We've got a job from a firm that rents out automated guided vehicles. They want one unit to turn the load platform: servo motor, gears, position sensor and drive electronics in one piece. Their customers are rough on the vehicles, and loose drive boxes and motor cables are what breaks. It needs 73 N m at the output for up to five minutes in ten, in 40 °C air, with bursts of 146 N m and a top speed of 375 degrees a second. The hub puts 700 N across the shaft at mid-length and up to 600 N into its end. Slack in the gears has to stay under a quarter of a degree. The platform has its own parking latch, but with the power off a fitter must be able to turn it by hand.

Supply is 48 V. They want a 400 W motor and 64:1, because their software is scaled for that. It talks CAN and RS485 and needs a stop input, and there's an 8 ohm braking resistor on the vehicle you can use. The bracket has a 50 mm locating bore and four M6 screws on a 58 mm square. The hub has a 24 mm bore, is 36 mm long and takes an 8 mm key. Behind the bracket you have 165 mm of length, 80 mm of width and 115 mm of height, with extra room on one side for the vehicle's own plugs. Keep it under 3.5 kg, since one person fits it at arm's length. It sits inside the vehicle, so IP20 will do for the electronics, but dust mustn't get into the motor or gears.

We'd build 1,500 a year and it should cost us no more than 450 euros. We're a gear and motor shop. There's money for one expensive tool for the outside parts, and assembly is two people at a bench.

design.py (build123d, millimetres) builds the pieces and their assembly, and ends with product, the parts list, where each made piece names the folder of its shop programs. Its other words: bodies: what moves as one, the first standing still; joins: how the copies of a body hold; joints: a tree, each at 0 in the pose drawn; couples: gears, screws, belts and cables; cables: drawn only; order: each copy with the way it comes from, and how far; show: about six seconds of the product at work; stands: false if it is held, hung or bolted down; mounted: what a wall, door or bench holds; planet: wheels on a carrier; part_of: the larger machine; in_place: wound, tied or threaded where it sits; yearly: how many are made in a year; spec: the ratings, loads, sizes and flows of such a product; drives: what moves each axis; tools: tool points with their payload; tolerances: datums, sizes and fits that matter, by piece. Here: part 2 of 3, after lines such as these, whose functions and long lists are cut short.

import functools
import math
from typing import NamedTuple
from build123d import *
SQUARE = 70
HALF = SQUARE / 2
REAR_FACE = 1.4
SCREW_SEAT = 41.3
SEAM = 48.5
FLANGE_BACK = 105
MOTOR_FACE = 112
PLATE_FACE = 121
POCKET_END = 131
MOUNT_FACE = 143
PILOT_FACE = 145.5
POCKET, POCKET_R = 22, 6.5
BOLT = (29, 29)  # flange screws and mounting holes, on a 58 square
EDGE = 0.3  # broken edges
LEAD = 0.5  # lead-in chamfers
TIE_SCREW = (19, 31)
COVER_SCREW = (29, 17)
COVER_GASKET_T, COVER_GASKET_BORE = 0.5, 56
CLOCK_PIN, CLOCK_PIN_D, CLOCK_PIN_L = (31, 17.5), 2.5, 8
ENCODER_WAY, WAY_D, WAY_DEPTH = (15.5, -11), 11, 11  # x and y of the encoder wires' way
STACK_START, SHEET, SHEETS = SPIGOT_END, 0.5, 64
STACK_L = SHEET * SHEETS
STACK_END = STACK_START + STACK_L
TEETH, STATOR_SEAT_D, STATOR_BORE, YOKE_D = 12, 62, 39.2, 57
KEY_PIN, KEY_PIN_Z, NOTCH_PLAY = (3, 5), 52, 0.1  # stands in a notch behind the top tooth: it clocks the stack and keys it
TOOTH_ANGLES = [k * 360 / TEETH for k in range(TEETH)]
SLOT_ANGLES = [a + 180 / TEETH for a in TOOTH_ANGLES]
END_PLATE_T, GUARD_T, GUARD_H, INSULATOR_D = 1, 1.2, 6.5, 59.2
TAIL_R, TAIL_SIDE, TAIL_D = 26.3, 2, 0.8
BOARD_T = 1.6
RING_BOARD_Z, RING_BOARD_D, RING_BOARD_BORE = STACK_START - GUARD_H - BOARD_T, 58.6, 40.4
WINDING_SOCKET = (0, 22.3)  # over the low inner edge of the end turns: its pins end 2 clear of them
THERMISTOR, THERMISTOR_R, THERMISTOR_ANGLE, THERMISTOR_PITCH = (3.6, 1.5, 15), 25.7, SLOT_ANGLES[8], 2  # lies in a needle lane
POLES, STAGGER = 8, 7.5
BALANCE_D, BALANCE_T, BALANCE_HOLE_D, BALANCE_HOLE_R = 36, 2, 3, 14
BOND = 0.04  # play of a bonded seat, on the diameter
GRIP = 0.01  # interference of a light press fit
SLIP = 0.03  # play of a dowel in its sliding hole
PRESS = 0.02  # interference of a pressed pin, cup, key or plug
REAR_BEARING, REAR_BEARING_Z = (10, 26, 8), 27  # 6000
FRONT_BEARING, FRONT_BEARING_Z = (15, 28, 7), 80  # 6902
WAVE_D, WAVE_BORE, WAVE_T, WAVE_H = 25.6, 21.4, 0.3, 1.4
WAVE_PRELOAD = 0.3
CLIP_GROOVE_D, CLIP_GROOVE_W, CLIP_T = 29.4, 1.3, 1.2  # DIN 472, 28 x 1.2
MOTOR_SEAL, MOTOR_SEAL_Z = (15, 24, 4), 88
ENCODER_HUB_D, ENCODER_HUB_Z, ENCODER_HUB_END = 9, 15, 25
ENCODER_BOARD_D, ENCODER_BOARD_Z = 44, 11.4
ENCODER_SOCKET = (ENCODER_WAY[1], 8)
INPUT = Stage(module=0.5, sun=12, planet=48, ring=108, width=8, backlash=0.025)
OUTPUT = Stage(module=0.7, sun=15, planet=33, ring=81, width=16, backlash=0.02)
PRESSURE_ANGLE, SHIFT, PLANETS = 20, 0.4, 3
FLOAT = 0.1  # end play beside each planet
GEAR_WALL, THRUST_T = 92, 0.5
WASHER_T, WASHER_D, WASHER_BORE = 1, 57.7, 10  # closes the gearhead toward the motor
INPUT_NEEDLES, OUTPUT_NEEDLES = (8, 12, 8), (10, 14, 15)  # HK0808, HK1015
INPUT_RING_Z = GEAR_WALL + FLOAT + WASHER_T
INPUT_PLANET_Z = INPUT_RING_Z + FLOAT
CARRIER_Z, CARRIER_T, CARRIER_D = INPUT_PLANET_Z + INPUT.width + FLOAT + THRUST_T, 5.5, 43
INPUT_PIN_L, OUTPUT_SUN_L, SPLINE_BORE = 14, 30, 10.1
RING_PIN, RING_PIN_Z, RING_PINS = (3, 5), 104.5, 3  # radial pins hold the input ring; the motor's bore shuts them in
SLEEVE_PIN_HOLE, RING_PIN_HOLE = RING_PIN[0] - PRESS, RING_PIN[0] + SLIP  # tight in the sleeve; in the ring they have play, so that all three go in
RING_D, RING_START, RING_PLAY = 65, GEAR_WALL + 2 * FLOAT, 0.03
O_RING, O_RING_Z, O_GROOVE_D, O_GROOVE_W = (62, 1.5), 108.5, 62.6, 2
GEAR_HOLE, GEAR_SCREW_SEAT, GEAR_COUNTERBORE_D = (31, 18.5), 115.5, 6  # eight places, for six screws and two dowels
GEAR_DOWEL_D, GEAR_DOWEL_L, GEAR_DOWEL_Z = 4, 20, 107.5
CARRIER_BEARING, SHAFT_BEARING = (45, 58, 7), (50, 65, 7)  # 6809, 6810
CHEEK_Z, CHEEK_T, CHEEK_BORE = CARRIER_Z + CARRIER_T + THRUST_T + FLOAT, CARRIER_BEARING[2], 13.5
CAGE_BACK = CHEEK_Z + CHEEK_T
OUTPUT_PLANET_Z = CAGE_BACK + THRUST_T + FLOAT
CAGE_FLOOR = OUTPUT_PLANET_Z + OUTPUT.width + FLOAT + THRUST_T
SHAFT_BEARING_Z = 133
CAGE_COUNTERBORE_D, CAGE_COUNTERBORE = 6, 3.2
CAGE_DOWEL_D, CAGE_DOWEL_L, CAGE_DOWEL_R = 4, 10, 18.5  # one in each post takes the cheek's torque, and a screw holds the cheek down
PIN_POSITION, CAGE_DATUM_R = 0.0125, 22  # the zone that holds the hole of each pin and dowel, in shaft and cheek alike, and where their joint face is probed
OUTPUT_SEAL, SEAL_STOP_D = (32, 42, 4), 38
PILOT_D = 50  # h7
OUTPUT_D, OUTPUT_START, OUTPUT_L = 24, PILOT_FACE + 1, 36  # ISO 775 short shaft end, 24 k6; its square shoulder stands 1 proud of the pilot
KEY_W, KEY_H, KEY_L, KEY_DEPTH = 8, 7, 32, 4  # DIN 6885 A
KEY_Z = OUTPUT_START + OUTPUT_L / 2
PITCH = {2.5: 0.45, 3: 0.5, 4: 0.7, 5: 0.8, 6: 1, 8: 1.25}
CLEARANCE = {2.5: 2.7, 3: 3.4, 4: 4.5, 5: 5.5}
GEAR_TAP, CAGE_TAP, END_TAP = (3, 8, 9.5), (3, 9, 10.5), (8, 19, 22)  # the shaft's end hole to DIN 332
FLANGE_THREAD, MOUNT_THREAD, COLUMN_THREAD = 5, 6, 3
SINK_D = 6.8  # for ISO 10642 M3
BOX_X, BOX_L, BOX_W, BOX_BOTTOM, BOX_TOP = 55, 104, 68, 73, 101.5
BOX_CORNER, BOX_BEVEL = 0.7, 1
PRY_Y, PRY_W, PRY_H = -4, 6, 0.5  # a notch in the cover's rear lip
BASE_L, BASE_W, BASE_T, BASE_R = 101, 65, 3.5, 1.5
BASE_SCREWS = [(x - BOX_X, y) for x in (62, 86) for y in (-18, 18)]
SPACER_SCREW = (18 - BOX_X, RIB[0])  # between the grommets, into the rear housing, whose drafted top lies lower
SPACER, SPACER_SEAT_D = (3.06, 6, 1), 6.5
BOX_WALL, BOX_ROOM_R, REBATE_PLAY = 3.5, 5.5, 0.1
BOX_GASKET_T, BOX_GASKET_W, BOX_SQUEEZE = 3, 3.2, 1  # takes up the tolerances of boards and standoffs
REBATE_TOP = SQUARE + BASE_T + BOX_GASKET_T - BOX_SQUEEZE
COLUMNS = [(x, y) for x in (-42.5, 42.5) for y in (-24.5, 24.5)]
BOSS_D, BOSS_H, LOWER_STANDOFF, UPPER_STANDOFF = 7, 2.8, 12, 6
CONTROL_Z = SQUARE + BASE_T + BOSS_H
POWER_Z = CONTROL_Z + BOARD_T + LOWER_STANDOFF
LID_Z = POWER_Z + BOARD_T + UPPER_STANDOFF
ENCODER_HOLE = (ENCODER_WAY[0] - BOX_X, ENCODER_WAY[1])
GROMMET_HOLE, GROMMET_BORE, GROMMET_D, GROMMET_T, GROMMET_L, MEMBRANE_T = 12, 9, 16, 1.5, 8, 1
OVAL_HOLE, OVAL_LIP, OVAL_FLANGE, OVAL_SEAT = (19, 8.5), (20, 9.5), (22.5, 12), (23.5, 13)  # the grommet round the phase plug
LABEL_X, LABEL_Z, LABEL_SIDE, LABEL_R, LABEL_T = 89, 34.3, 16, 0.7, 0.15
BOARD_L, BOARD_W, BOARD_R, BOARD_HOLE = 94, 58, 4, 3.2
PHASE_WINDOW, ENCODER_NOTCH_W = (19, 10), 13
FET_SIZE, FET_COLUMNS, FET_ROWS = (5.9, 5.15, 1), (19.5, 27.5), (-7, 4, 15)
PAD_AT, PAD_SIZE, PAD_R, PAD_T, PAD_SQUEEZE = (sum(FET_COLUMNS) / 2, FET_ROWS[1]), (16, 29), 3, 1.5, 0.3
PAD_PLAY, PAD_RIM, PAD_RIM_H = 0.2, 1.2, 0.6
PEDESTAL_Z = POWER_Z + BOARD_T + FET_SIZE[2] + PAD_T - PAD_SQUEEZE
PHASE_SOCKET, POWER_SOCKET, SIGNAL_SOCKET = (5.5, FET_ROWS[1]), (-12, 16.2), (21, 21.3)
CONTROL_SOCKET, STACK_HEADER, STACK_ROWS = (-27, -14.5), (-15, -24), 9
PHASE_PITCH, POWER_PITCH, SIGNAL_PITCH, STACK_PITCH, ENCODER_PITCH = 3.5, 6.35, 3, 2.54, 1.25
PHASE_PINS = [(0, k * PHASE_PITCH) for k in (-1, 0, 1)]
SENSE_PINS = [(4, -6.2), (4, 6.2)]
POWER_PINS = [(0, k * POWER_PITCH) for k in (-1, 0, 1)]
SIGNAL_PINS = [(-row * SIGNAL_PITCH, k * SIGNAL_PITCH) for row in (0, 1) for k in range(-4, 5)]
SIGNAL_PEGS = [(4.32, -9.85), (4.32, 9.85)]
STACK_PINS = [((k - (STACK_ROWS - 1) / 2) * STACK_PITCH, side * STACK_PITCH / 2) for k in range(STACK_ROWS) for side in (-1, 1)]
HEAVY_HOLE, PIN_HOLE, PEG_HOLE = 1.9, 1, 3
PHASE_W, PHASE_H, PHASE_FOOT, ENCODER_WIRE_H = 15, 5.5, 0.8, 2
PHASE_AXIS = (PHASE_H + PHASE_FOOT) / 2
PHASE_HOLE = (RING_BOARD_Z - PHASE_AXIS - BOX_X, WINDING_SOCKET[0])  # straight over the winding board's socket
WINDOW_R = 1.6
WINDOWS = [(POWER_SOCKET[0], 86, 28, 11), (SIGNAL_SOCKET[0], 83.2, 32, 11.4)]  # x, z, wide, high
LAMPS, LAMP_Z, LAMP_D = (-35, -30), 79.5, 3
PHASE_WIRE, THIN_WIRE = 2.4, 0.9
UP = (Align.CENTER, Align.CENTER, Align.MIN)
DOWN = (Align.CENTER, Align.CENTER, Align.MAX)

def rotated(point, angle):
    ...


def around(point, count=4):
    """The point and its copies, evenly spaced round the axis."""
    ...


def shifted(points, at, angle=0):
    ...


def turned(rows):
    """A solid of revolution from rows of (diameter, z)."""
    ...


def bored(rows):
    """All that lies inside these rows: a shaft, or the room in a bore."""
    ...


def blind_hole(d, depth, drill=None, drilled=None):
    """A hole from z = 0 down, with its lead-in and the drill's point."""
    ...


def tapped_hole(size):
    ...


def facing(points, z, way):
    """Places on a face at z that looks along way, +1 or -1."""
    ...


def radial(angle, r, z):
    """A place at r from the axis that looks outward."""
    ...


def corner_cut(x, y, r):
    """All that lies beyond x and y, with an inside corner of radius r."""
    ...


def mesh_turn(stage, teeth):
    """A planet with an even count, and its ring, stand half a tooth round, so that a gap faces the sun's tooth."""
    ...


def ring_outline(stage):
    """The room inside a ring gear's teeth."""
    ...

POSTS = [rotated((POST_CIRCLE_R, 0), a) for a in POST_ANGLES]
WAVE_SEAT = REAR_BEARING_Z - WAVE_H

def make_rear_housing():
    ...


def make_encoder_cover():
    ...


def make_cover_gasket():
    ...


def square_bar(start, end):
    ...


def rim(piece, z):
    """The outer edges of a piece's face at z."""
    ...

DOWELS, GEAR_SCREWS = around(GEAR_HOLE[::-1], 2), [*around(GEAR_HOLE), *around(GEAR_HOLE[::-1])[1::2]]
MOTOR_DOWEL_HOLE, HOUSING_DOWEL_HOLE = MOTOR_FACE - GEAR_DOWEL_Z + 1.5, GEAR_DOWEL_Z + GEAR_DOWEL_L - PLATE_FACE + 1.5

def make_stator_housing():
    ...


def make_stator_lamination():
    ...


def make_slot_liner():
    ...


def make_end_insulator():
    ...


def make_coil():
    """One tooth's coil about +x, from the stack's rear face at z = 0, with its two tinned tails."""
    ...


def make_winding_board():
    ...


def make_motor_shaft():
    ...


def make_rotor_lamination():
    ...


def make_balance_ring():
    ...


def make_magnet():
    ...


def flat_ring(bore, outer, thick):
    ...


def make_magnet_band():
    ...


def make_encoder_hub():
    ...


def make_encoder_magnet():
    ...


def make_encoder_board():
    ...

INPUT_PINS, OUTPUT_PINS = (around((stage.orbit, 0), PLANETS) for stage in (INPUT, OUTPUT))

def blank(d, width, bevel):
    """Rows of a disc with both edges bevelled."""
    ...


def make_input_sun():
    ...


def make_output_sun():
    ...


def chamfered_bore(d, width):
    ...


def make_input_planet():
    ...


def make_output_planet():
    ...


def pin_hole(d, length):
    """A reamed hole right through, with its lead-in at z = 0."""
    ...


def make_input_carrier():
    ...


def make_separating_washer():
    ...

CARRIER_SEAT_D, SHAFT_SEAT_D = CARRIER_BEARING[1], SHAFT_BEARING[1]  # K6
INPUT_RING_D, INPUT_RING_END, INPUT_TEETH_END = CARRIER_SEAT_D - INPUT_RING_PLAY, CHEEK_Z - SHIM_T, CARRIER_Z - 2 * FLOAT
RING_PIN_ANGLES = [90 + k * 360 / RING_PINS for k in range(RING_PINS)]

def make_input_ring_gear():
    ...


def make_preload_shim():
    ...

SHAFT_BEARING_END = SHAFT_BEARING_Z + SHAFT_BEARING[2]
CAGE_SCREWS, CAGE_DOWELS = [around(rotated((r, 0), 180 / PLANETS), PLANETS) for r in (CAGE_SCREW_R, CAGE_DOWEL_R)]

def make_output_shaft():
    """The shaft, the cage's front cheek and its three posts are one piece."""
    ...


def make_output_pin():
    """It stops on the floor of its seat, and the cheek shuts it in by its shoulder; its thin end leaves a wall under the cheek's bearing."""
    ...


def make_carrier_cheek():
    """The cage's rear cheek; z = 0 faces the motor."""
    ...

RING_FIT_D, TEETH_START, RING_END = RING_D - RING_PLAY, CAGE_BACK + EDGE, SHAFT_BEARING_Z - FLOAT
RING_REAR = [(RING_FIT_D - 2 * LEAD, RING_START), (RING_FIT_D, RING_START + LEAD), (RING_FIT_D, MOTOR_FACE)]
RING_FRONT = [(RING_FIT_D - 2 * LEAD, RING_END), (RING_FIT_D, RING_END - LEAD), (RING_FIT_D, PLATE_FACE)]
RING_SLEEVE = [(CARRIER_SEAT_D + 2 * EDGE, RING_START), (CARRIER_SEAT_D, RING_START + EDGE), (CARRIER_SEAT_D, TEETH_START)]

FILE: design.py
def make_ring_gear_plate():
    """The output stage's ring; its sleeve holds the carrier bearing and the input stage, and centres the motor."""
    with BuildPart() as plate:
        add(square_bar(MOTOR_FACE, PLATE_FACE))
        chamfer(rim(plate, MOTOR_FACE) + rim(plate, PLATE_FACE), EDGE)
        add(bored(RING_REAR))
        add(bored(RING_FRONT))
        add(bored(RING_SLEEVE), mode=Mode.SUBTRACT)
        with Locations((0, 0, O_RING_Z - O_GROOVE_W / 2)):
            add(flat_ring(O_GROOVE_D, SQUARE, O_GROOVE_W), mode=Mode.SUBTRACT)
        with Locations(*[radial(a, RING_D / 2, RING_PIN_Z) for a in RING_PIN_ANGLES]):
            Cylinder(SLEEVE_PIN_HOLE / 2, RING_PIN[1], align=DOWN, mode=Mode.SUBTRACT)
        with Locations(*facing(around(BOLT), MOTOR_FACE, 1)):
            add(pin_hole(FLANGE_THREAD, PLATE_FACE - MOTOR_FACE), mode=Mode.SUBTRACT)
        with Locations(*facing(DOWELS, MOTOR_FACE, 1)):
            add(pin_hole(GEAR_DOWEL_D - PRESS, PLATE_FACE - MOTOR_FACE), mode=Mode.SUBTRACT)
        with Locations(*facing(GEAR_SCREWS, MOTOR_FACE, -1)):
            CounterBoreHole(CLEARANCE[GEAR_TAP[0]] / 2, GEAR_COUNTERBORE_D / 2, GEAR_SCREW_SEAT - MOTOR_FACE, PLATE_FACE - MOTOR_FACE)
        with BuildSketch(Plane.XY.offset(TEETH_START)):
            add(ring_outline(OUTPUT))
        extrude(amount=RING_END - TEETH_START, mode=Mode.SUBTRACT)
    return plate.part


OUTPUT_SEAL_Z = PILOT_FACE - OUTPUT_SEAL[2]
SEAL_SEAT = [(OUTPUT_SEAL[1] + 2 * EDGE, PILOT_FACE), (OUTPUT_SEAL[1], PILOT_FACE - LEAD), (OUTPUT_SEAL[1], OUTPUT_SEAL_Z)]  # the seal is changed from outside
PILOT = [(PILOT_D - 2 * LEAD, PILOT_FACE), (PILOT_D - GRIP, PILOT_FACE - LEAD), (PILOT_D - GRIP, MOUNT_FACE)]
HOUSING_BORE = [(SHAFT_SEAT_D + 2 * EDGE, PLATE_FACE), (SHAFT_SEAT_D, PLATE_FACE + LEAD), (SHAFT_SEAT_D, SHAFT_BEARING_END),
                (SHAFT_SEAT_D - 4, SHAFT_BEARING_END), (SHAFT_SEAT_D - 4, SHAFT_BEARING_END + EDGE), (SEAL_STOP_D, SHAFT_BEARING_END + EDGE), (SEAL_STOP_D, PILOT_FACE)]


def make_gear_housing():
    with BuildPart() as housing:
        add(square_bar(PLATE_FACE, MOUNT_FACE))
        chamfer(rim(housing, MOUNT_FACE), LEAD)
        add(bored(PILOT))
        add(bored(HOUSING_BORE), mode=Mode.SUBTRACT)
        add(bored(SEAL_SEAT), mode=Mode.SUBTRACT)
        with BuildSketch(Plane.XY.offset(PLATE_FACE)):
            with PolarLocations(0, 4):
                add(corner_cut(POCKET, POCKET, POCKET_R))
        extrude(amount=POCKET_END - PLATE_FACE, mode=Mode.SUBTRACT)
        with Locations(*facing(around(BOLT), MOUNT_FACE, -1)):
            add(bored(chamfered_bore(MOUNT_THREAD, MOUNT_FACE - POCKET_END)), mode=Mode.SUBTRACT)
        with Locations(*facing(GEAR_SCREWS, PLATE_FACE, -1)):
            add(tapped_hole(GEAR_TAP), mode=Mode.SUBTRACT)
        with Locations(*facing(DOWELS, PLATE_FACE, -1)):
            add(blind_hole(GEAR_DOWEL_D + SLIP, HOUSING_DOWEL_HOLE), mode=Mode.SUBTRACT)
    return housing.part


# ---------------------------------------------------------------- Drive

def make_drive_base():
    with BuildPart() as base:
        with BuildSketch():
            RectangleRounded(BASE_L, BASE_W, BASE_R)
        extrude(amount=BASE_T)
        with Locations(*COLUMNS):
            Cylinder(BOSS_D / 2, BASE_T + BOSS_H, align=UP)
            Cylinder(COLUMN_THREAD / 2, BASE_T + BOSS_H, align=UP, mode=Mode.SUBTRACT)
        with BuildSketch():
            with Locations(ENCODER_HOLE):
                Circle(GROMMET_HOLE / 2)
            with Locations(PHASE_HOLE):
                SlotOverall(*OVAL_HOLE, rotation=90)
        extrude(amount=BASE_T, mode=Mode.SUBTRACT)
        with Locations(*facing([*BASE_SCREWS, SPACER_SCREW], BASE_T, 1)):
            CounterSinkHole(CLEARANCE[3] / 2, SINK_D / 2, BASE_T, 90)
    return base.part


ROOM_L, ROOM_W = BOX_L - 2 * BOX_WALL, BOX_W - 2 * BOX_WALL


def pad_outline(grown=0):
    return PAD_SIZE[0] + 2 * grown, PAD_SIZE[1] + 2 * grown, PAD_R + grown


def make_drive_cover():
    """z is the height above the floor."""
    far_wall = Plane.XZ.offset(-BOX_W / 2)
    with BuildPart() as cover:
        with BuildSketch(Plane.XY.offset(BOX_BOTTOM)) as plan:
            Rectangle(BOX_L, BOX_W)
            chamfer(plan.vertices(), BOX_CORNER)
        extrude(amount=BOX_TOP - BOX_BOTTOM - BOX_BEVEL)
        extrude(cover.faces().sort_by(Axis.Z)[-1], amount=BOX_BEVEL, taper=45)
        with BuildSketch(Plane.XY.offset(BOX_BOTTOM)):
            RectangleRounded(BASE_L + 2 * REBATE_PLAY, BASE_W + 2 * REBATE_PLAY, BASE_R + REBATE_PLAY)
        extrude(amount=REBATE_TOP - BOX_BOTTOM, mode=Mode.SUBTRACT)
        with BuildSketch(Plane.XY.offset(BOX_BOTTOM)):
            RectangleRounded(ROOM_L, ROOM_W, BOX_ROOM_R)
        extrude(amount=LID_Z - BOX_BOTTOM, mode=Mode.SUBTRACT)
        with BuildSketch(Plane.XY.offset(PEDESTAL_Z - PAD_RIM_H)):  # the pedestal takes the transistors' heat
            with Locations(PAD_AT):
                RectangleRounded(*pad_outline(PAD_RIM))
        extrude(amount=LID_Z - PEDESTAL_Z + PAD_RIM_H)
        with BuildSketch(Plane.XY.offset(PEDESTAL_Z)):
            with Locations(PAD_AT):
                RectangleRounded(*pad_outline(PAD_PLAY))
        extrude(amount=-PAD_RIM_H, mode=Mode.SUBTRACT)
        with Locations(*facing(COLUMNS, BOX_TOP, 1)):
            CounterSinkHole(CLEARANCE[3] / 2, SINK_D / 2, BOX_TOP - LID_Z, 90)
        with BuildSketch(far_wall):
            for x, z, wide, high in WINDOWS:
                with Locations((x, z)):
                    RectangleRounded(wide, high, WINDOW_R)
            with Locations(*[(x, LAMP_Z) for x in LAMPS]):
                Circle(LAMP_D / 2)
        extrude(amount=BOX_WALL, mode=Mode.SUBTRACT)
        with Locations((-BOX_L / 2, PRY_Y, BOX_BOTTOM)):
            Box(2 * BOX_WALL, PRY_W, PRY_H, align=UP, mode=Mode.SUBTRACT)
    return cover.part


def make_drive_gasket():
    with BuildPart() as gasket:
        with BuildSketch():
            RectangleRounded(BASE_L, BASE_W, BASE_R)
            RectangleRounded(BASE_L - 2 * BOX_GASKET_W, BASE_W - 2 * BOX_GASKET_W, BASE_R, mode=Mode.SUBTRACT)
        extrude(amount=BOX_GASKET_T)
    return gasket.part


def make_thermal_pad():
    with BuildPart() as pad:
        with BuildSketch():
            RectangleRounded(*pad_outline())
        extrude(amount=PAD_T)
    return pad.part


def make_warning_label():
    with BuildPart() as label:
        with BuildSketch() as flat:
            RegularPolygon(LABEL_SIDE / math.sqrt(3), 3, rotation=90)
            fillet(flat.vertices(), LABEL_R)
        extrude(amount=LABEL_T)
    return label.part


def drive_board(window_y, notched, holes):
    """The phase plug passes through the window, the encoder's plug through the notch."""
    with BuildPart() as board:
        with BuildSketch():
            RectangleRounded(BOARD_L, BOARD_W, BOARD_R)
            with Locations((PHASE_HOLE[0], window_y)):
                SlotOverall(*PHASE_WINDOW, rotation=90, mode=Mode.SUBTRACT)
            if notched:
                with Locations((-BOARD_L / 2, (ENCODER_HOLE[1] + CONTROL_SOCKET[1]) / 2)):
                    RectangleRounded(2 * ENCODER_NOTCH_W, ENCODER_NOTCH_W, 2, mode=Mode.SUBTRACT)
            for d, places in [(BOARD_HOLE, COLUMNS), (PIN_HOLE, shifted(STACK_PINS, STACK_HEADER)), *holes]:
                with Locations(*places):
                    Circle(d / 2, mode=Mode.SUBTRACT)
        extrude(amount=BOARD_T)
    return board.part


def make_control_board():
    return drive_board(PHASE_HOLE[1] + 1, True, [(PIN_HOLE, shifted(SIGNAL_PINS, SIGNAL_SOCKET, 90)), (PEG_HOLE, shifted(SIGNAL_PEGS, SIGNAL_SOCKET, 90))])


def make_power_board():
    return drive_board(PHASE_SOCKET[1], False, [(HEAVY_HOLE, shifted(PHASE_PINS, PHASE_SOCKET, 180)), (PIN_HOLE, shifted(SENSE_PINS, PHASE_SOCKET, 180)), (HEAVY_HOLE, shifted(POWER_PINS, POWER_SOCKET, 90))])


# ---------------------------------------------------------------- Bought parts, to their catalogue sizes

def ball_size(bore, outer, width):
    return min(0.3 * (outer - bore), 0.6 * width)


def make_inner_ring(bore, outer, width):
    with BuildPart() as ring:
        add(turned([*blank(bore + 0.32 * (outer - bore), width, 0)[1:3], *chamfered_bore(bore, width)]))
        with Locations((0, 0, width / 2)):  # the raceway
            Torus((bore + outer) / 4, ball_size(bore, outer, width) / 2 + 0.01, mode=Mode.SUBTRACT)
    return ring.part


def make_outer_ring(bore, outer, width):
    lip, shield, gap = outer - 0.3 * (outer - bore), bore + 0.32 * (outer - bore) + 0.2, 0.4
    side = [(lip, 0), (lip, gap), (shield, gap), (shield, 2 * gap), (lip, 2 * gap)]
    with BuildPart() as ring:
        add(turned([*blank(outer, width, EDGE), *[(d, width - z) for d, z in side], *side[::-1]]))
        with Locations((0, 0, width / 2)):
            Torus((bore + outer) / 4, ball_size(bore, outer, width) / 2)
    return ring.part


def make_needle_bearing(bore, outer, width):
    lip = bore + 0.6
    return turned([*blank(outer, width, EDGE), (lip, width), (lip, width - 0.6), (bore + 0.03, width - 0.6), (bore + 0.03, 0.6), (lip, 0.6), (lip, 0)])


def make_lip_seal(shaft, outer, width):
    """The air side lies on z = 0."""
    case = [(0.9, 0), (1, 0.1), (1, 0.9), (0.9, 1), (0.72, 1), (0.72, 0.3), (0.36, 0.3), (0.3, 0.45), (0.36, 0.6), (0.36, 0.92), (0.2, 0.92), (0, 0.65), (0.16, 0.28), (0.18, 0)]
    return turned([(shaft + a * (outer - shaft), b * width) for a, b in case])


def make_o_ring():
    with BuildPart() as ring:
        Torus((O_GROOVE_D + O_RING[1]) / 2, O_RING[1] / 2)
    return ring.part


def make_wave_washer():
    rise = (WAVE_H + WAVE_PRELOAD - WAVE_T) / 2
    rims = [Edge.make_spline([(*rotated((d / 2, 0), a), rise + rise * math.cos(math.radians(3 * a))) for a in range(0, 360, 10)], periodic=True) for d in (WAVE_BORE, WAVE_D)]
    with BuildPart() as washer:
        extrude(Face.make_surface_from_curves(*rims), amount=WAVE_T, dir=(0, 0, 1))
    return washer.part


def make_circlip():
    outer, band, lug, hole, gap = CLIP_GROOVE_D / 2, 2.9, 4.8, 2, 5.8
    reach, across = outer - lug + hole, gap / 2 + hole
    turn = math.asin(across / reach)
    with BuildPart() as clip:
        with BuildSketch() as flat:
            Circle(outer + band)
            with Locations((0, -0.2 * band)):
                Circle(outer - 0.8 * band, mode=Mode.SUBTRACT)
            with Locations(Rot(0, 0, math.degrees(turn)) * Pos(-gap / 4, -outer)):
                Rectangle(2 * hole + gap / 2, 2 * lug)
            mirror(about=Plane.YZ)
            Circle(outer, mode=Mode.INTERSECT)
            Rectangle(gap, 2 * outer, align=(Align.CENTER, Align.MAX), mode=Mode.SUBTRACT)
            fillet(flat.vertices(), 0.2 * band)
            with Locations(*[(side * across, -reach * math.cos(turn)) for side in (-1, 1)]):
                Circle(hole / 2, mode=Mode.SUBTRACT)
        extrude(amount=CLIP_T)
    return clip.part


def make_dowel(d, length):
    return bored(blank(d, length, 0.05 * d))


def make_key():
    with BuildPart() as key:
        with BuildSketch():
            SlotOverall(KEY_L, KEY_W)
        extrude(amount=KEY_H)
        chamfer(key.edges().filter_by(Plane.XY), EDGE)
    return key.part


def shank(d, start, length):
    return [(d, start), (d, 0.12 * d - length), (0.76 * d, -length)]


def make_socket_screw(d, length):
    """ISO 4762."""
    head, key = {3: (5.5, 2.5), 5: (8.5, 4)}[d]
    with BuildPart() as screw:
        add(bored([(0.9 * head, d), (head, 0.9 * d), (head, 0), *shank(d, 0, length)]))
        with BuildSketch(Plane.XY.offset(d)):
            RegularPolygon(key / 2, 6, major_radius=False)
        extrude(amount=-0.55 * d, mode=Mode.SUBTRACT)
    return screw.part


def make_countersunk_screw(d, length):
    """ISO 10642."""
    with BuildPart() as screw:
        add(bored([(2.24 * d, 0), *shank(d, -0.62 * d, length)]))
        with BuildSketch():
            RegularPolygon(1, 6, major_radius=False)
        extrude(amount=-0.44 * d, mode=Mode.SUBTRACT)
    return screw.part


def make_pan_screw(d, length):
    """ISO 7045, with its cross recess."""
    head, high = {2.5: (5, 2.1), 3: (5.6, 2.4)}[d]
    with BuildPart() as screw:
        add(bored([(head, high), (head, 0), *shank(d, 0, length)]))
        fillet(screw.edges().group_by(Axis.Z)[-1], 0.55 * high)
        for angle in (0, 90):
            with BuildSketch(Plane.XZ.rotated((0, 0, angle))):
                Polygon((-0.28 * head, high), (-0.08 * head, 0.35 * high), (0.08 * head, 0.35 * high), (0.28 * head, high), align=None)
            extrude(amount=0.06 * head, both=True, mode=Mode.SUBTRACT)
    return screw.part


def make_spring_washer(bore, outer, thick):
    """DIN 127 B, pressed flat."""
    with BuildPart() as washer:
        add(flat_ring(bore, outer, thick))
        with Locations(Location((outer / 2, 0, thick / 2), (30, 0, 0))):
            Box(outer / 2 + 0.5, EDGE, 4 * thick, mode=Mode.SUBTRACT)
    return washer.part


STUD_L, STUD_RELIEF = 6, 0.75


def make_standoff(length, depth):
    with BuildPart() as standoff:
        with BuildSketch():
            RegularPolygon(5.5 / 2, 6, major_radius=False, rotation=30)
        extrude(amount=length)
        add(bored([(2.35, 0), (2.35, -STUD_RELIEF), *shank(3, -STUD_RELIEF, STUD_L)]))
        with Locations((0, 0, length)):
            Cylinder(3 / 2, depth, align=DOWN, mode=Mode.SUBTRACT)
    return standoff.part


def make_encoder_grommet():
    """The base's upper face lies on z = 0. The membrane closes round the wires and holds them."""
    with BuildPart() as grommet:
        with Locations((0, 0, GROMMET_T / 2), (0, 0, -BASE_T - GROMMET_T / 2)):
            Cylinder(GROMMET_D / 2, GROMMET_T)
        fillet(grommet.edges().filter_by(GeomType.CIRCLE), 0.4 * GROMMET_T)
        Cylinder(GROMMET_HOLE / 2, BASE_T, align=DOWN)
        Cylinder(WAY_D / 2 - FLOAT, GROMMET_L, align=DOWN)  # the sleeve lines the housing's wall
        Cylinder(GROMMET_BORE / 2, 2 * GROMMET_L, mode=Mode.SUBTRACT)
        with BuildSketch():
            Circle(GROMMET_HOLE / 2)
            with GridLocations(0, ENCODER_PITCH, 1, 6):
                Circle(THIN_WIRE / 2, mode=Mode.SUBTRACT)
        extrude(amount=-MEMBRANE_T)
    return grommet.part


def make_phase_grommet():
    """The base's upper face lies on z = 0. It closes round the phase plug's body and steadies it."""
    with BuildPart() as grommet:
        for size, z in ((OVAL_LIP, 0), (OVAL_FLANGE, -BASE_T - GROMMET_T)):
            with BuildSketch(Plane.XY.offset(z)):
                SlotOverall(*size, rotation=90)
            extrude(amount=GROMMET_T)
        fillet(grommet.edges().filter_by(Plane.XY), 0.4 * GROMMET_T)
        with BuildSketch():
            SlotOverall(*OVAL_HOLE, rotation=90)
        extrude(amount=-BASE_T)
        with BuildSketch():
            RectangleRounded(*[size - 2 * FLOAT for size in PLUG_BODY], PLUG_R, rotation=90)
        extrude(amount=GROMMET_L, both=True, mode=Mode.SUBTRACT)
    return grommet.part


def make_thermistor():
    """It stands on its board at z = 0."""
    with BuildPart() as thermistor:
        with BuildSketch():
            SlotOverall(*THERMISTOR[:2])
        extrude(amount=THERMISTOR[2])
        with GridLocations(THERMISTOR_PITCH, 0, 2, 1):
            Cylinder(TAIL_D / 2, BOARD_T + 0.6, align=DOWN)
    return thermistor.part


def make_light_guide():
    """The head bears on z = 0."""
    return bored([(LAMP_D - 0.6, 0.5), (LAMP_D + 0.4, 0.2), (LAMP_D + 0.4, 0), (LAMP_D - BOND, 0), (LAMP_D - BOND, EDGE - BOX_WALL), (LAMP_D - EDGE, -BOX_WALL)])


def make_mosfet():
    with BuildPart() as fet:
        Box(*FET_SIZE, align=UP)
    return fet.part


# Sockets stand on their board at z = 0 and open toward +x, but the stack's opens upward; plugs share their socket's origin.

def bent_pins(places, d, height, reach):
    """Pins that rise out of the board and turn into their socket's back."""
    with BuildPart() as pins:
        for x, y in places:
            with Locations((x, y, height + d / 2)):
                Cylinder(d / 2, height + d / 2 + 2.6, align=DOWN)
            with Locations((x, y, height)):
                Box(reach - x, 0.7 * d, 0.7 * d, align=(Align.MIN, Align.CENTER, Align.CENTER))
    return pins.part


def keyed_section(wide, high, z):
    """An outline with one side bevelled, so that the plug goes in one way only."""
    with BuildSketch() as section:
        with Locations((0, z)):
            Rectangle(wide, high)
        chamfer(section.vertices().group_by(Axis.X)[0], high / 4)
    return section.sketch


PHASE_MOUTH, PHASE_PLUG_END, ENCODER_MOUTH, ENCODER_PLUG_END = 7.4, 17.4, 2.45, 4.85
PHASE_BACK, PLUG_NOSE, PLUG_NOSE_L, PLUG_BODY, PLUG_R = -1.5, (13.8, 3.6), 5.4, (PHASE_W, 4.6), 1.2


def make_phase_socket():
    """Three power and two signal poles; it stands on two feet."""
    with BuildPart() as socket:
        with Locations(((PHASE_BACK + PHASE_MOUTH) / 2, 0, 0)):
            Box(PHASE_MOUTH - PHASE_BACK, PHASE_W, PHASE_H, align=UP)
            Box(PHASE_MOUTH - PHASE_BACK, PHASE_W - 4, PHASE_FOOT, align=UP, mode=Mode.SUBTRACT)
        for pins, d in ((PHASE_PINS, 1.7), (SENSE_PINS, 0.8)):
            with Locations(*facing(pins, PHASE_FOOT, 1)):
                Cylinder(d / 2, PHASE_FOOT + 2.6, align=DOWN)
        with BuildSketch(Plane.YZ.offset(PHASE_MOUTH)):
            add(keyed_section(*PLUG_NOSE, PHASE_AXIS))
        extrude(amount=-PLUG_NOSE_L - FLOAT, mode=Mode.SUBTRACT)
    return socket.part


def make_phase_plug():
    with BuildPart() as plug:
        with BuildSketch(Plane.YZ.offset(PHASE_MOUTH)):
            add(keyed_section(*[size + PRESS for size in PLUG_NOSE], PHASE_AXIS))
        extrude(amount=-PLUG_NOSE_L)
        with BuildSketch(Plane.YZ.offset(PHASE_MOUTH)):
            with Locations((0, PHASE_AXIS)):
                RectangleRounded(*PLUG_BODY, PLUG_R)
        extrude(amount=PHASE_PLUG_END - PHASE_MOUTH)
    return plug.part


def make_encoder_socket():
    with BuildPart() as socket:
        with Locations((ENCODER_MOUTH - 2, 0, 0)):
            Box(4, 10.75, 4.25, align=UP)
        with BuildSketch(Plane.YZ.offset(ENCODER_MOUTH)):
            add(keyed_section(8.3, 2.8, ENCODER_WIRE_H))
        extrude(amount=-3.3, mode=Mode.SUBTRACT)
    return socket.part


def make_encoder_plug():
    with BuildPart() as plug:
        with BuildSketch(Plane.YZ.offset(ENCODER_PLUG_END)):
            add(keyed_section(8.3 + PRESS, 2.8 + PRESS, ENCODER_WIRE_H))
        extrude(amount=-5.7)
        with Locations((ENCODER_PLUG_END - 1.2, 0, ENCODER_WIRE_H)):  # the latch's thumb pad
            Box(2.4, 4, 2.4, align=UP)
    return plug.part


def make_power_socket():
    high, mouth = 7.6, 14
    with BuildPart() as socket:
        with Locations((mouth - 6, 0, 0)):
            Box(12, 20.3, high, align=UP)
        with Locations((mouth - 3, 0, high / 2)):  # catches for the plug's latches
            Box(2, 23, 3)
        add(bent_pins(POWER_PINS, 1.7, high / 2, 2.5))
        with BuildSketch(Plane.YZ.offset(mouth)):
            with Locations(*[(y, high / 2) for _, y in POWER_PINS]):
                Circle(2.75)
                Circle(1.05, mode=Mode.SUBTRACT)
            with Locations((POWER_PITCH + 1.4, high / 2 + 1.4)):  # the key
                Rectangle(2.7, 2.7)
            with Locations((POWER_PITCH, high / 2)):
                Circle(1.05, mode=Mode.SUBTRACT)
        extrude(amount=-9, mode=Mode.SUBTRACT)
    return socket.part


def make_signal_socket():
    high, mouth = 7.4, 8.9
    with BuildPart() as socket:
        with Locations((mouth - 4.95, 0, 0)):
            Box(9.9, 30.65, high, align=UP)
        with Locations((mouth - 1.5, 0, high)):  # catch for the plug's latch
            Box(1.4, 1.4, 1.4, align=UP)
        add(bent_pins(SIGNAL_PINS[:9], 0.8, 2.2, 1))
        add(bent_pins(SIGNAL_PINS[9:], 0.8, 2.2 + SIGNAL_PITCH, 0))
        with Locations(*SIGNAL_PEGS):
            Cylinder(PEG_HOLE / 2 - 0.05, 3, align=DOWN)
        with BuildSketch(Plane.YZ.offset(mouth)):
            with Locations(*[(y, 2.2 - x) for x, y in SIGNAL_PINS]):
                Rectangle(2.55, 2.55)
        extrude(amount=-7, mode=Mode.SUBTRACT)
    return socket.part


def make_stack_socket():
    with BuildPart() as socket:
        Box(STACK_ROWS * STACK_PITCH, 5, 8.5, align=UP)
        with Locations(*STACK_PINS):
            Box(0.6, 0.25, 3, align=DOWN)
        with Locations(*facing(STACK_PINS, 8.5, 1)):
            Box(0.9, 0.9, 6.5, align=DOWN, mode=Mode.SUBTRACT)
    return socket.part


def make_stack_header():
    with BuildPart() as header:
        Box(STACK_ROWS * STACK_PITCH, 2 * STACK_PITCH, STACK_PITCH, align=UP)
        with Locations(*facing(STACK_PINS, -3, 1)):
            Box(0.64, 0.64, 3 + STACK_PITCH + 6, align=UP)
    return header.part


# ---------------------------------------------------------------- Assembly

AXIAL = Location(Plane(origin=(0, 0, HALF), x_dir=(0, 1, 0), z_dir=(1, 0, 0)))
M3_WASHER, M3_SPRING, M5_WASHER, M5_SPRING = (3.2, 7, 0.5), (3.1, 6.2, 0.8), (5.3, 10, 1), (5.1, 9.2, 1.2)
SMALL_WASHER = (3.2, 6, 0.5)


def along(x, point=(0, 0), turn=0):
    """On the shaft's line at x, or beside it, looking toward the output."""
    return AXIAL * Pos(*point, x) * Rot(0, 0, turn)


def backward(x, point=(0, 0)):
    return along(x, point) * Rot(180, 0, 0)


def boxed(z, point=(0, 0), turn=0):
    return Pos(BOX_X + point[0], point[1], z) * Rot(0, 0, turn)


if __name__ == "__main__":
    stator_lamination, rotor_lamination, slot_liner, coil, magnet = make_stator_lamination(), make_rotor_lamination(), make_slot_liner(), make_coil(), make_magnet()
    end_insulator, balance_ring = make_end_insulator(), make_balance_ring()
    input_planet, output_planet = make_input_planet(), make_output_planet()
    input_needles, output_needles = make_needle_bearing(*INPUT_NEEDLES), make_needle_bearing(*OUTPUT_NEEDLES)
    input_pin, output_pin = make_dowel(INPUT_NEEDLES[0], INPUT_PIN_L), make_output_pin()
    gear_dowel, cage_dowel, ring_pin = make_dowel(GEAR_DOWEL_D, GEAR_DOWEL_L), make_dowel(CAGE_DOWEL_D, CAGE_DOWEL_L), make_dowel(*RING_PIN)
    input_shim, output_shim = flat_ring(8.06, 14, THRUST_T), flat_ring(10.06, 16, THRUST_T)
    cover_screw, board_screw, sunk_screw = make_pan_screw(3, 8), make_pan_screw(2.5, 6), make_countersunk_screw(3, 8)
    tie_screw, gear_screw, flange_screw, cage_screw = make_socket_screw(3, 16), make_socket_screw(3, 12), make_socket_screw(5, 16), make_socket_screw(3, 12)
    cover_washer, tie_washer, flange_washer = flat_ring(*SMALL_WASHER), flat_ring(*M3_WASHER), flat_ring(*M5_WASHER)
    m3_spring, m5_spring = make_spring_washer(*M3_SPRING), make_spring_washer(*M5_SPRING)
    lower_standoff, upper_standoff = make_standoff(LOWER_STANDOFF, 6), make_standoff(UPPER_STANDOFF, 4.5)
    mosfet, light_guide, encoder_socket, encoder_plug = make_mosfet(), make_light_guide(), make_encoder_socket(), make_encoder_plug()
    encoder_places = [along(ENCODER_BOARD_Z, ENCODER_SOCKET, 90) * Rot(180, 0, 0), boxed(CONTROL_Z + BOARD_T, CONTROL_SOCKET, 180)]
    phase_socket, phase_plug = make_phase_socket(), make_phase_plug()
    phase_places = [boxed(POWER_Z + BOARD_T, PHASE_SOCKET, 180), along(RING_BOARD_Z, WINDING_SOCKET, 90) * Rot(180, 0, 0)]
    assembly = Compound(children=[
        AXIAL * make_stator_housing(),  # Stator housing-1
        AXIAL * make_rear_housing(),  # Rear housing-1
        AXIAL * make_encoder_cover(),  # Encoder cover-1
        along(REAR_FACE - COVER_GASKET_T) * make_cover_gasket(),  # Cover gasket-1
        *[backward(0, p) * cover_washer for p in around(COVER_SCREW)],  # Cover washer
        *[backward(-SMALL_WASHER[2], p) * m3_spring for p in around(COVER_SCREW)],  # Small spring washer
        *[backward(-SMALL_WASHER[2] - M3_SPRING[2], p) * cover_screw for p in around(COVER_SCREW)],  # Cover screw
        *[backward(SCREW_SEAT, p) * tie_washer for p in around(TIE_SCREW)],  # Tie washer
        *[backward(SCREW_SEAT - M3_WASHER[2], p) * m3_spring for p in around(TIE_SCREW)],  # Small spring washer
        *[backward(SCREW_SEAT - M3_WASHER[2] - M3_SPRING[2], p) * tie_screw for p in around(TIE_SCREW)],  # Tie screw
        along(SEAM - CLOCK_PIN_L / 2, CLOCK_PIN) * make_dowel(CLOCK_PIN_D, CLOCK_PIN_L),  # Clocking pin-1
        *[along(STACK_START + k * SHEET) * stator_lamination for k in range(SHEETS)],  # Stator lamination
        AXIAL * radial(90, HALF - KEY_PIN[1], KEY_PIN_Z) * make_dowel(*KEY_PIN),  # Stator key pin-1

        *[along(STACK_START - END_PLATE_T, turn=a) * slot_liner for a in SLOT_ANGLES],  # Slot liner
        backward(STACK_START) * end_insulator,  # End insulator-1
        along(STACK_END) * end_insulator,  # End insulator-2
        *[along(STACK_START, turn=a) * coil for a in TOOTH_ANGLES],  # Coil
        along(RING_BOARD_Z) * make_winding_board(),  # Winding board-1
        along(RING_BOARD_Z + BOARD_T, rotated((THERMISTOR_R, 0), THERMISTOR_ANGLE), THERMISTOR_ANGLE) * make_thermistor(),  # Winding thermistor-1
        AXIAL * make_motor_shaft(),  # Motor shaft-1
        *[along(STACK_START + k * SHEET) * rotor_lamination for k in range(SHEETS)],  # Rotor lamination
        *[along(x) * balance_ring for x in (STACK_START - BALANCE_T, STACK_END)],  # Balance ring
        *[along(STACK_START + row * STACK_L / 2, turn=k * 360 / POLES + row * STAGGER) * magnet for row in (0, 1) for k in range(POLES)],  # Magnet
        along(STACK_START) * make_magnet_band(),  # Magnet band-1
        along(REAR_BEARING_Z) * make_inner_ring(*REAR_BEARING),  # Rear bearing inner ring-1
        along(REAR_BEARING_Z) * make_outer_ring(*REAR_BEARING),  # Rear bearing outer ring-1
        along(WAVE_SEAT) * make_wave_washer(),  # Wave washer-1
        along(FRONT_BEARING_Z) * make_inner_ring(*FRONT_BEARING),  # Front bearing inner ring-1
        along(FRONT_BEARING_Z) * make_outer_ring(*FRONT_BEARING),  # Front bearing outer ring-1
        along(FRONT_BEARING_Z - CLIP_T) * make_circlip(),  # Circlip-1
        along(MOTOR_SEAL_Z) * make_lip_seal(*MOTOR_SEAL),  # Motor seal-1
        AXIAL * make_encoder_hub(),  # Encoder hub-1
        along(ENCODER_HUB_Z) * make_encoder_magnet(),  # Encoder magnet-1
        along(ENCODER_BOARD_Z) * make_encoder_board(),  # Encoder board-1
        *[backward(ENCODER_BOARD_Z, p) * board_screw for p in POSTS],  # Encoder screw
        *[place * encoder_socket for place in encoder_places],  # Encoder socket
        *[place * encoder_plug for place in encoder_places],  # Encoder plug
        AXIAL * make_input_sun(),  # Input sun-1
        along(INPUT_RING_Z - WASHER_T) * make_separating_washer(),  # Separating washer-1
        AXIAL * make_input_ring_gear(),  # Input ring gear-1
        *[AXIAL * radial(a, RING_D / 2 - FLOAT - RING_PIN[1], RING_PIN_Z) * ring_pin for a in RING_PIN_ANGLES],  # Ring pin
        *[along(INPUT_PLANET_Z, p, mesh_turn(INPUT, INPUT.planet)) * input_planet for p in INPUT_PINS],  # Input planet
        *[along(INPUT_PLANET_Z, p) * input_needles for p in INPUT_PINS],  # Input needle bearing
        *[along(CARRIER_Z + CARRIER_T - INPUT_PIN_L, p) * input_pin for p in INPUT_PINS],  # Input pin
        *[along(CARRIER_Z - THRUST_T, p) * input_shim for p in INPUT_PINS],  # Input thrust washer
        along(CARRIER_Z) * make_input_carrier(),  # Input carrier-1
        along(CARRIER_Z + CARRIER_T) * flat_ring(13.06, 19, THRUST_T),  # Carrier thrust washer-1
        along(CARRIER_Z) * make_output_sun(),  # Output sun-1
        *[along(OUTPUT_PLANET_Z, p, mesh_turn(OUTPUT, OUTPUT.planet)) * output_planet for p in OUTPUT_PINS],  # Output planet
        *[along(OUTPUT_PLANET_Z + (OUTPUT.width - OUTPUT_NEEDLES[2]) / 2, p) * output_needles for p in OUTPUT_PINS],  # Output needle bearing
        *[along(0, p) * output_pin for p in OUTPUT_PINS],  # Output pin
        *[along(x, p) * output_shim for x in (CAGE_FLOOR - THRUST_T, CAGE_BACK) for p in OUTPUT_PINS],  # Output thrust washer
        AXIAL * make_output_shaft(),  # Output shaft-1
        along(CHEEK_Z) * make_carrier_cheek(),  # Carrier cheek-1
        *[backward(CHEEK_Z + CAGE_COUNTERBORE, p) * cage_screw for p in CAGE_SCREWS],  # Cage screw
        *[along(CAGE_BACK - CAGE_DOWEL_L / 2, p) * cage_dowel for p in CAGE_DOWELS],  # Cage dowel
        Pos(KEY_Z, 0, HALF + OUTPUT_D / 2 - KEY_DEPTH) * make_key(),  # Output key-1
        along(INPUT_RING_END) * make_preload_shim(),  # Preload shim-1
        along(CHEEK_Z) * make_inner_ring(*CARRIER_BEARING),  # Carrier bearing inner ring-1
        along(CHEEK_Z) * make_outer_ring(*CARRIER_BEARING),  # Carrier bearing outer ring-1
        along(SHAFT_BEARING_Z) * make_inner_ring(*SHAFT_BEARING),  # Output bearing inner ring-1
        along(SHAFT_BEARING_Z) * make_outer_ring(*SHAFT_BEARING),  # Output bearing outer ring-1
        backward(PILOT_FACE) * make_lip_seal(*OUTPUT_SEAL),  # Output seal-1
        AXIAL * make_ring_gear_plate(),  # Ring gear plate-1
        along(O_RING_Z) * make_o_ring(),  # O-ring-1
        AXIAL * make_gear_housing(),  # Gear housing-1
        *[along(GEAR_DOWEL_Z, p) * gear_dowel for p in DOWELS],  # Gear dowel
        *[backward(GEAR_SCREW_SEAT, p) * gear_screw for p in GEAR_SCREWS],  # Gear screw
        *[backward(FLANGE_BACK, p) * flange_washer for p in around(BOLT)],  # Flange washer
        *[backward(FLANGE_BACK - M5_WASHER[2], p) * m5_spring for p in around(BOLT)],  # Flange spring washer
        *[backward(FLANGE_BACK - M5_WASHER[2] - M5_SPRING[2], p) * flange_screw for p in around(BOLT)],  # Flange screw
        boxed(SQUARE - SPACER[2], SPACER_SCREW) * flat_ring(*SPACER),  # Base spacer-1
        boxed(SQUARE) * make_drive_base(),  # Drive base-1
        boxed(SQUARE + BASE_T, ENCODER_HOLE) * make_encoder_grommet(),  # Encoder grommet-1
        boxed(SQUARE + BASE_T, PHASE_HOLE) * make_phase_grommet(),  # Phase grommet-1
        *[boxed(SQUARE + BASE_T, p) * sunk_screw for p in [*BASE_SCREWS, SPACER_SCREW]],  # Base screw
        boxed(SQUARE + BASE_T) * make_drive_gasket(),  # Drive gasket-1
        boxed(CONTROL_Z) * make_control_board(),  # Control board-1
        boxed(CONTROL_Z + BOARD_T, SIGNAL_SOCKET, 90) * make_signal_socket(),  # Signal socket-1
        boxed(CONTROL_Z + BOARD_T, STACK_HEADER) * make_stack_socket(),  # Stacking socket-1
        *[boxed(CONTROL_Z + BOARD_T, p) * lower_standoff for p in COLUMNS],  # Lower standoff
        boxed(POWER_Z) * make_power_board(),  # Power board-1
        boxed(POWER_Z, STACK_HEADER) * Rot(180, 0, 0) * make_stack_header(),  # Stacking header-1
        boxed(POWER_Z, POWER_SOCKET, 90) * Rot(180, 0, 0) * make_power_socket(),  # Power socket-1
        *[place * phase_socket for place in phase_places],  # Phase socket
        *[place * phase_plug for place in phase_places],  # Phase plug
        *[boxed(POWER_Z + BOARD_T, (x, y)) * mosfet for y in FET_ROWS for x in FET_COLUMNS],  # MOSFET
        boxed(POWER_Z + BOARD_T + FET_SIZE[2], PAD_AT) * make_thermal_pad(),  # Thermal pad-1
        *[boxed(POWER_Z + BOARD_T, p) * upper_standoff for p in COLUMNS],  # Upper standoff
        boxed(0) * make_drive_cover(),  # Drive cover-1
        *[boxed(LAMP_Z, (x, BOX_W / 2)) * Rot(-90, 0, 0) * light_guide for x in LAMPS],  # Light guide
        *[boxed(BOX_TOP, p) * sunk_screw for p in COLUMNS],  # Lid screw
        Pos(LABEL_X, -HALF, LABEL_Z) * Rot(90, 0, 0) * make_warning_label(),  # Warning label-1
    ])


# ---------------------------------------------------------------- Product

def copies(name, count, first=1):
    return [f"{name}-{k}" for k in range(first, first + count)]


def made(folder, material, finish, **more):
    return {"folder": folder, "material": material, "finish": finish, **more}


def bought(name, material, finish, grams, **more):
    return {"bought": name, "material": material, "finish": finish, "grams": grams, **more}


def bearing(piece, name, inner_grams, outer_grams):
    return {f"{piece} {ring} ring": bought(name, "bearing steel", "ground steel", grams) for ring, grams in (("inner", inner_grams), ("outer", outer_grams))}


def rings(piece):
    return [f"{piece} inner ring-1", f"{piece} outer ring-1"]


def standoff_threads(length, depth):
    return [{"male": True, "d": 3, "pitch": PITCH[3], "from": [0, 0, -STUD_RELIEF], "to": [0, 0, -STUD_L]}, {"male": False, "d": 3, "pitch": PITCH[3], "from": [0, 0, length], "to": [0, 0, length - depth]}]


def put(names, way, travel):
    return {"put": [names] if isinstance(names, str) else names, "from": way, "travel": travel}


def hinge(name, on, moves, x, point=(0, 0)):
    return {"name": name, "type": "hinge", "on": on, "moves": moves, "at": [x, point[0], HALF + point[1]], "axis": [1, 0, 0]}


def pin_pattern(face, journal, pin_z, dowel_z):
    """The holes of the output pins and of the dowels, held from the cage's joint face and from the bearing's journal, given as (diameter, z)."""
    return {"general": "ISO 2768-mK", "datums": [[-CAGE_DATUM_R, 0, face], [journal[0] / 2, 0, journal[1]]],
            "features": [{"at": [*p, z], "position": PIN_POSITION} for places, z in ((OUTPUT_PINS, pin_z), (CAGE_DOWELS, dowel_z)) for p in places]}


def channel_path(side):
    """A flange screw comes sideways into its corner channel, and then forward."""
    return [[-20, 0, 0], [0, 15 * side, 0]]


def motor_lead(offset, d, colour):
    """From the plug on the winding board up through both boards' windows, to the plug on the power board."""
    x, top, bend = BOX_X + PHASE_HOLE[0], POWER_Z + BOARD_T + PHASE_AXIS, 3.4 * PHASE_WIRE
    return {"d": d, "finish": f"{colour} plastic", "through": [
        ["frame", [x, PHASE_HOLE[1] + offset, HALF + WINDING_SOCKET[1] + PHASE_PLUG_END], TOP], ["frame", [x, PHASE_SOCKET[1] + offset, top - bend], TOP],
        ["frame", [x + bend, PHASE_SOCKET[1] + offset, top], FRONT], ["frame", [BOX_X + PHASE_SOCKET[0] - PHASE_PLUG_END, PHASE_SOCKET[1] + offset, top], FRONT]]}


def encoder_wire(k):
    """From the encoder's plug up through the housing and its own grommet to the control board."""
    offset, x, top = (k - 2.5) * ENCODER_PITCH, ENCODER_WAY[0], CONTROL_Z + BOARD_T + ENCODER_WIRE_H
    start, y = ENCODER_BOARD_Z - ENCODER_WIRE_H, ENCODER_WAY[1] + offset
    return {"d": THIN_WIRE, "finish": ("red", "black", "green", "white", "grey", "orange")[k] + " plastic", "through": [
        ["frame", [start, y, HALF + ENCODER_SOCKET[1] + ENCODER_PLUG_END], TOP], ["frame", [start, y, HALF + ENCODER_BOARD_D / 2 - 3], TOP],
        ["frame", [x, y, SQUARE - 4], TOP], ["frame", [x, y, SQUARE + BASE_T], TOP], ["frame", [BOX_X + CONTROL_SOCKET[0] - ENCODER_PLUG_END, CONTROL_SOCKET[1] + offset, top], FRONT]]}


FRONT, BACK, TOP, BELOW = [1, 0, 0], [-1, 0, 0], [0, 0, 1], [0, 0, -1]
STATOR_SHEETS, ROTOR_SHEETS = copies("Stator lamination", SHEETS), copies("Rotor lamination", SHEETS)
COILS, LINERS, MAGNETS, FETS = copies("Coil", TEETH), copies("Slot liner", TEETH), copies("Magnet", 2 * POLES), copies("MOSFET", 6)
GROMMETS = ["Encoder grommet-1", "Phase grommet-1"]
EACH_PLANET = range(1, PLANETS + 1)
STAGES = (("Input", INPUT, "input carrier", INPUT_PLANET_Z, INPUT_PINS, "Input ring gear-1"), ("Output", OUTPUT, "output", OUTPUT_PLANET_Z, OUTPUT_PINS, "Ring gear plate-1"))
FLANGE_SIDES = {1: (1, 4), -1: (2, 3)}  # the flange screws on the far and the near side
STEEL, NICKEL = "ground steel", "matt nickel"

product = {
    "name": "Integrated servo gearmotor, 48 V, 400 W, 64:1",
    "yearly": 1500,
    "pieces": {
        "Stator housing": made("stator_housing", "aluminium 6061-T6", "black anodised"),
        "Rear housing": made("rear_housing", "aluminium A380", "gloss black paint"),
        "Encoder cover": made("encoder_cover", "steel DC01", "black paint"),
        "Cover gasket": made("cover_gasket", "rubber NBR", "black rubber"),
        "Stator lamination": made("stator_lamination", "electrical steel M400-50A", "steel"),
        "End insulator": made("end_insulator", "PA6-GF30 V0", "#e6dfc8 plastic"),
        "Winding board": made("winding_board", "FR4", "green"),
        "Motor shaft": made("motor_shaft", "alloy steel 42CrMo4", STEEL),
        "Rotor lamination": made("rotor_lamination", "electrical steel M400-50A", "steel"),
        "Balance ring": made("balance_ring", "brass C260", "brass"),
        "Encoder hub": made("encoder_hub", "brass C360", "brass"),
        "Encoder board": made("encoder_board", "FR4", "green"),
        "Input sun": made("input_sun", "case-hardening steel 16MnCr5", "steel"),
        "Input planet": made("input_planet", "case-hardening steel 16MnCr5", "steel"),
        "Input carrier": made("input_carrier", "alloy steel 42CrMo4", "steel"),
        "Input ring gear": made("input_ring_gear", "alloy steel 42CrMo4", "steel"),
        "Preload shim": made("preload_shim", "spring steel", "steel"),
        "Separating washer": made("separating_washer", "spring steel", "steel"),
        "Output sun": made("output_sun", "case-hardening steel 16MnCr5", "steel"),
        "Output planet": made("output_planet", "case-hardening steel 16MnCr5", "steel"),
        "Output pin": made("output_pin", "bearing steel 100Cr6", STEEL),
        "Carrier cheek": made("carrier_cheek", "alloy steel 42CrMo4", "steel"),
        "Output shaft": made("output_shaft", "alloy steel 42CrMo4", STEEL),
        "Ring gear plate": made("ring_gear_plate", "alloy steel 42CrMo4", NICKEL),
        "Gear housing": made("gear_housing", "steel C45", NICKEL),
        "Drive base": made("drive_base", "aluminium 6061-T6", "black anodised"),
        "Drive cover": made("drive_cover", "aluminium 6061-T6", "black anodised"),
        "Drive gasket": made("drive_gasket", "foam", "black foam"),  # closed-cell EPDM
        "Control board": made("control_board", "FR4", "green"),
        "Power board": made("power_board", "FR4", "green"),
        "Thermal pad": made("thermal_pad", "silicone", "#7f9fc4 rubber"),  # a soft, ceramic-filled grade of 3 W/m K
        "Warning label": made("warning_label", "PET", "#d8c020 plastic"),
        "Coil": bought("enamelled copper wire 0.475 mm, class F, 63 turns wound on the tooth, 48 V", "copper", "copper", 9.5),
        "Winding thermistor": bought("glass NTC thermistor 10 kilohm, 200 C, in a flat insulating sleeve 3.6 x 1.5 x 15", "glass and polyimide", "#b5651d plastic", 0.1),
        "Slot liner": bought("slot liner, aramid paper 0.2 mm, class F", "aramid paper", "#efe6c4 plastic", 0.15, flexible=True),
        "Magnet": bought("crowned arc magnet N42SH, 13 x 16 x 3, nickel plated", "neodymium iron boron", "nickel", 3.5),
        "Magnet band": bought("aramid roving in epoxy, 0.15 mm", "aramid", "#c9a63c plastic", 0.8, flexible=True),  # limp while it is wound, hard once cured
        "Encoder magnet": bought("diametral magnet 6 x 2.5, N35H", "neodymium iron boron", "nickel", 0.5),
        **bearing("Rear bearing", "ball bearing 6000-2Z C3, 10 x 26 x 8, 2 kN", 5, 14),
        **bearing("Front bearing", "ball bearing 6902-2Z C4, 15 x 28 x 7, 2.2 kN", 6, 10),  # its two fits and the sun's shank take 0.015 of its play
        **bearing("Carrier bearing", "thin section ball bearing 6809, 45 x 58 x 7, radial, 5.4 kN", 16, 24),
        **bearing("Output bearing", "thin section ball bearing 6810, 50 x 65 x 7, radial, 6.1 kN", 21, 31),
        "Input needle bearing": bought("drawn cup needle bearing HK0808, 8 x 12 x 8", "bearing steel", "bright steel", 2.7),
        "Output needle bearing": bought("drawn cup needle bearing HK1015, 10 x 14 x 15", "bearing steel", "bright steel", 6),
        "Input pin": bought("hardened dowel pin 8 h6 x 14, steel, ground", "hardened steel, 60 HRC", STEEL, 5.5),
        "Input thrust washer": bought("shim ring 8 x 14 x 0.5, steel, DIN 988", "hardened steel strip", "steel", 0.41),
        "Carrier thrust washer": bought("shim ring 13 x 19 x 0.5, steel, DIN 988", "hardened steel strip", "steel", 0.59),
        "Output thrust washer": bought("shim ring 10 x 16 x 0.5, steel, DIN 988", "hardened steel strip", "steel", 0.48),
        "Ring pin": bought("dowel pin 3 m6 x 5, steel, DIN 7", "steel", STEEL, 0.27),
        "Stator key pin": bought("dowel pin 3 m6 x 5, steel, DIN 7", "steel", STEEL, 0.27),
        "Gear dowel": bought("hardened dowel pin 4 m6 x 20, steel, ISO 8734", "hardened steel, 60 HRC", STEEL, 2),
        "Cage dowel": bought("hardened dowel pin 4 m6 x 10, steel, ISO 8734", "hardened steel, 60 HRC", STEEL, 1),
        "Clocking pin": bought("hardened dowel pin 2.5 m6 x 8, steel, ISO 8734", "hardened steel, 60 HRC", STEEL, 0.3),
        "Output key": bought("parallel key DIN6885 A 8 x 7 x 32, steel C45", "steel C45", "bright steel", 13.3),
        "Wave washer": bought("wave spring washer for bearing 6000, 25.6 x 21.4 x 0.3, 2.3 high, 33 N at 1.4", "spring steel", "bright steel", 0.37, flexible=True),
        "Circlip": bought("bore circlip DIN 472 28 x 1.2, groove 29.4 x 1.3", "spring steel", "blackened spring steel", 1.8),
        "Motor seal": bought("rotary shaft seal 15 x 24 x 4, type A, nbr", "rubber", "black rubber", 2.5),
        "Output seal": bought("rotary shaft seal 32 x 42 x 4, type A, nbr", "rubber", "black rubber", 5),
        "O-ring": {"bought": "ORING 62x1.5"},
        "Encoder grommet": bought("sleeved membrane grommet for a 12 mm hole, slit for 6 wires", "rubber", "black rubber", 0.8),
        "Phase grommet": bought("oval grommet for a 19 x 8.5 hole, open for a 15 x 4.6 plug", "rubber", "black rubber", 0.9),
        # Screws without a spring washer, and the standoffs, go in with a medium thread locker.
        "Cover screw": {"bought": "ISO7045 M3x8", "finish": "blackened steel"},  # 0.5 N m, which squeezes the gasket by about a fifth
        "Cover washer": bought("small plain washer ISO 7092, 3.2 x 6 x 0.5", "steel", "blackened steel", 0.08),
        "Small spring washer": bought("spring lock washer M3, DIN 127 B, 3.1 x 6.2 x 0.8", "spring steel", "blackened steel", 0.11),
        "Tie screw": {"bought": "ISO4762 M3x16", "finish": "blackened steel"},
        "Tie washer": {"bought": "ISO7089 M3"},
        "Encoder screw": {"bought": "ISO7045 M2.5x6"},
        "Gear screw": {"bought": "ISO4762 M3x12", "finish": "blackened steel"},
        "Cage screw": {"bought": "ISO4762 M3x12", "finish": "blackened steel"},  # class 12.9, 1.8 N m
        "Flange screw": {"bought": "ISO4762 M5x16", "finish": "stainless steel"},
        "Flange washer": {"bought": "ISO7089 M5", "finish": "stainless steel"},
        "Flange spring washer": bought("spring lock washer M5, DIN 127 B, 5.1 x 9.2 x 1.2", "spring steel", "zinc steel", 0.36),
        "Base screw": {"bought": "ISO10642 M3x8"},
        "Base spacer": bought("shim ring 3 x 6 x 1, steel, DIN 988", "hardened steel strip", "steel", 0.16),
        "Lid screw": {"bought": "ISO10642 M3x8", "finish": "blackened steel"},
        "Lower standoff": bought("male-female hexagon standoff M3 x 12 + 6, 5.5 across flats, brass", "brass", "brass", 2.7, threads=standoff_threads(LOWER_STANDOFF, 6)),
        "Upper standoff": bought("male-female hexagon standoff M3 x 6 + 6, 5.5 across flats, brass", "brass", "brass", 1.4, threads=standoff_threads(UPPER_STANDOFF, 4.5)),
        "MOSFET": bought("power MOSFET BSC040N10NS5, 100 V, 4 milliohm, TDSON-8", "epoxy", "black plastic", 0.1),
        "Power socket": bought("power header, 3 positions, 6.35 mm pitch, right angle, keyed, 600 V 19 A", "PA66 and tinned bronze", "white plastic", 4),
        "Signal socket": bought("Micro-Fit 3.0 header 43045-1800, 18 pins, right angle, keyed, 5 A", "LCP and tinned brass", "black plastic", 4),
        "Phase socket": bought("hybrid board connector, right angle, keyed, 3 poles of 15 A, 30 A peak, and 2 signal poles, 150 C", "LCP and gilded brass", "yellow plastic", 1.7),
        "Phase plug": bought("hybrid cable plug, keyed, 3 poles of 15 A, 30 A peak, and 2 signal poles, 150 C", "LCP and gilded brass", "yellow plastic", 1.7),
        "Encoder socket": bought("JST SM06B-GHS-TB socket, 6 pins, 1.25 mm pitch, 1 A", "PA and tinned bronze", "white plastic", 0.25),
        "Encoder plug": bought("JST GHR-06V-S latching plug, 6 pins, 1 A", "PBT and tinned bronze", "white plastic", 0.15),
        "Stacking socket": bought("board-to-board receptacle SSW-109-01-G-D, 18 contacts, 2.54 mm pitch, 3 A", "PBT and gilded bronze", "black plastic", 1.3),
        "Stacking header": bought("board-to-board terminal strip TSW-109-07-G-D, 18 posts, 2.54 mm pitch, 3 A", "PBT and gilded brass", "black plastic", 1),
        "Light guide": bought("panel light pipe 3 x 3.5", "PC", "clear", 0.04),
    },
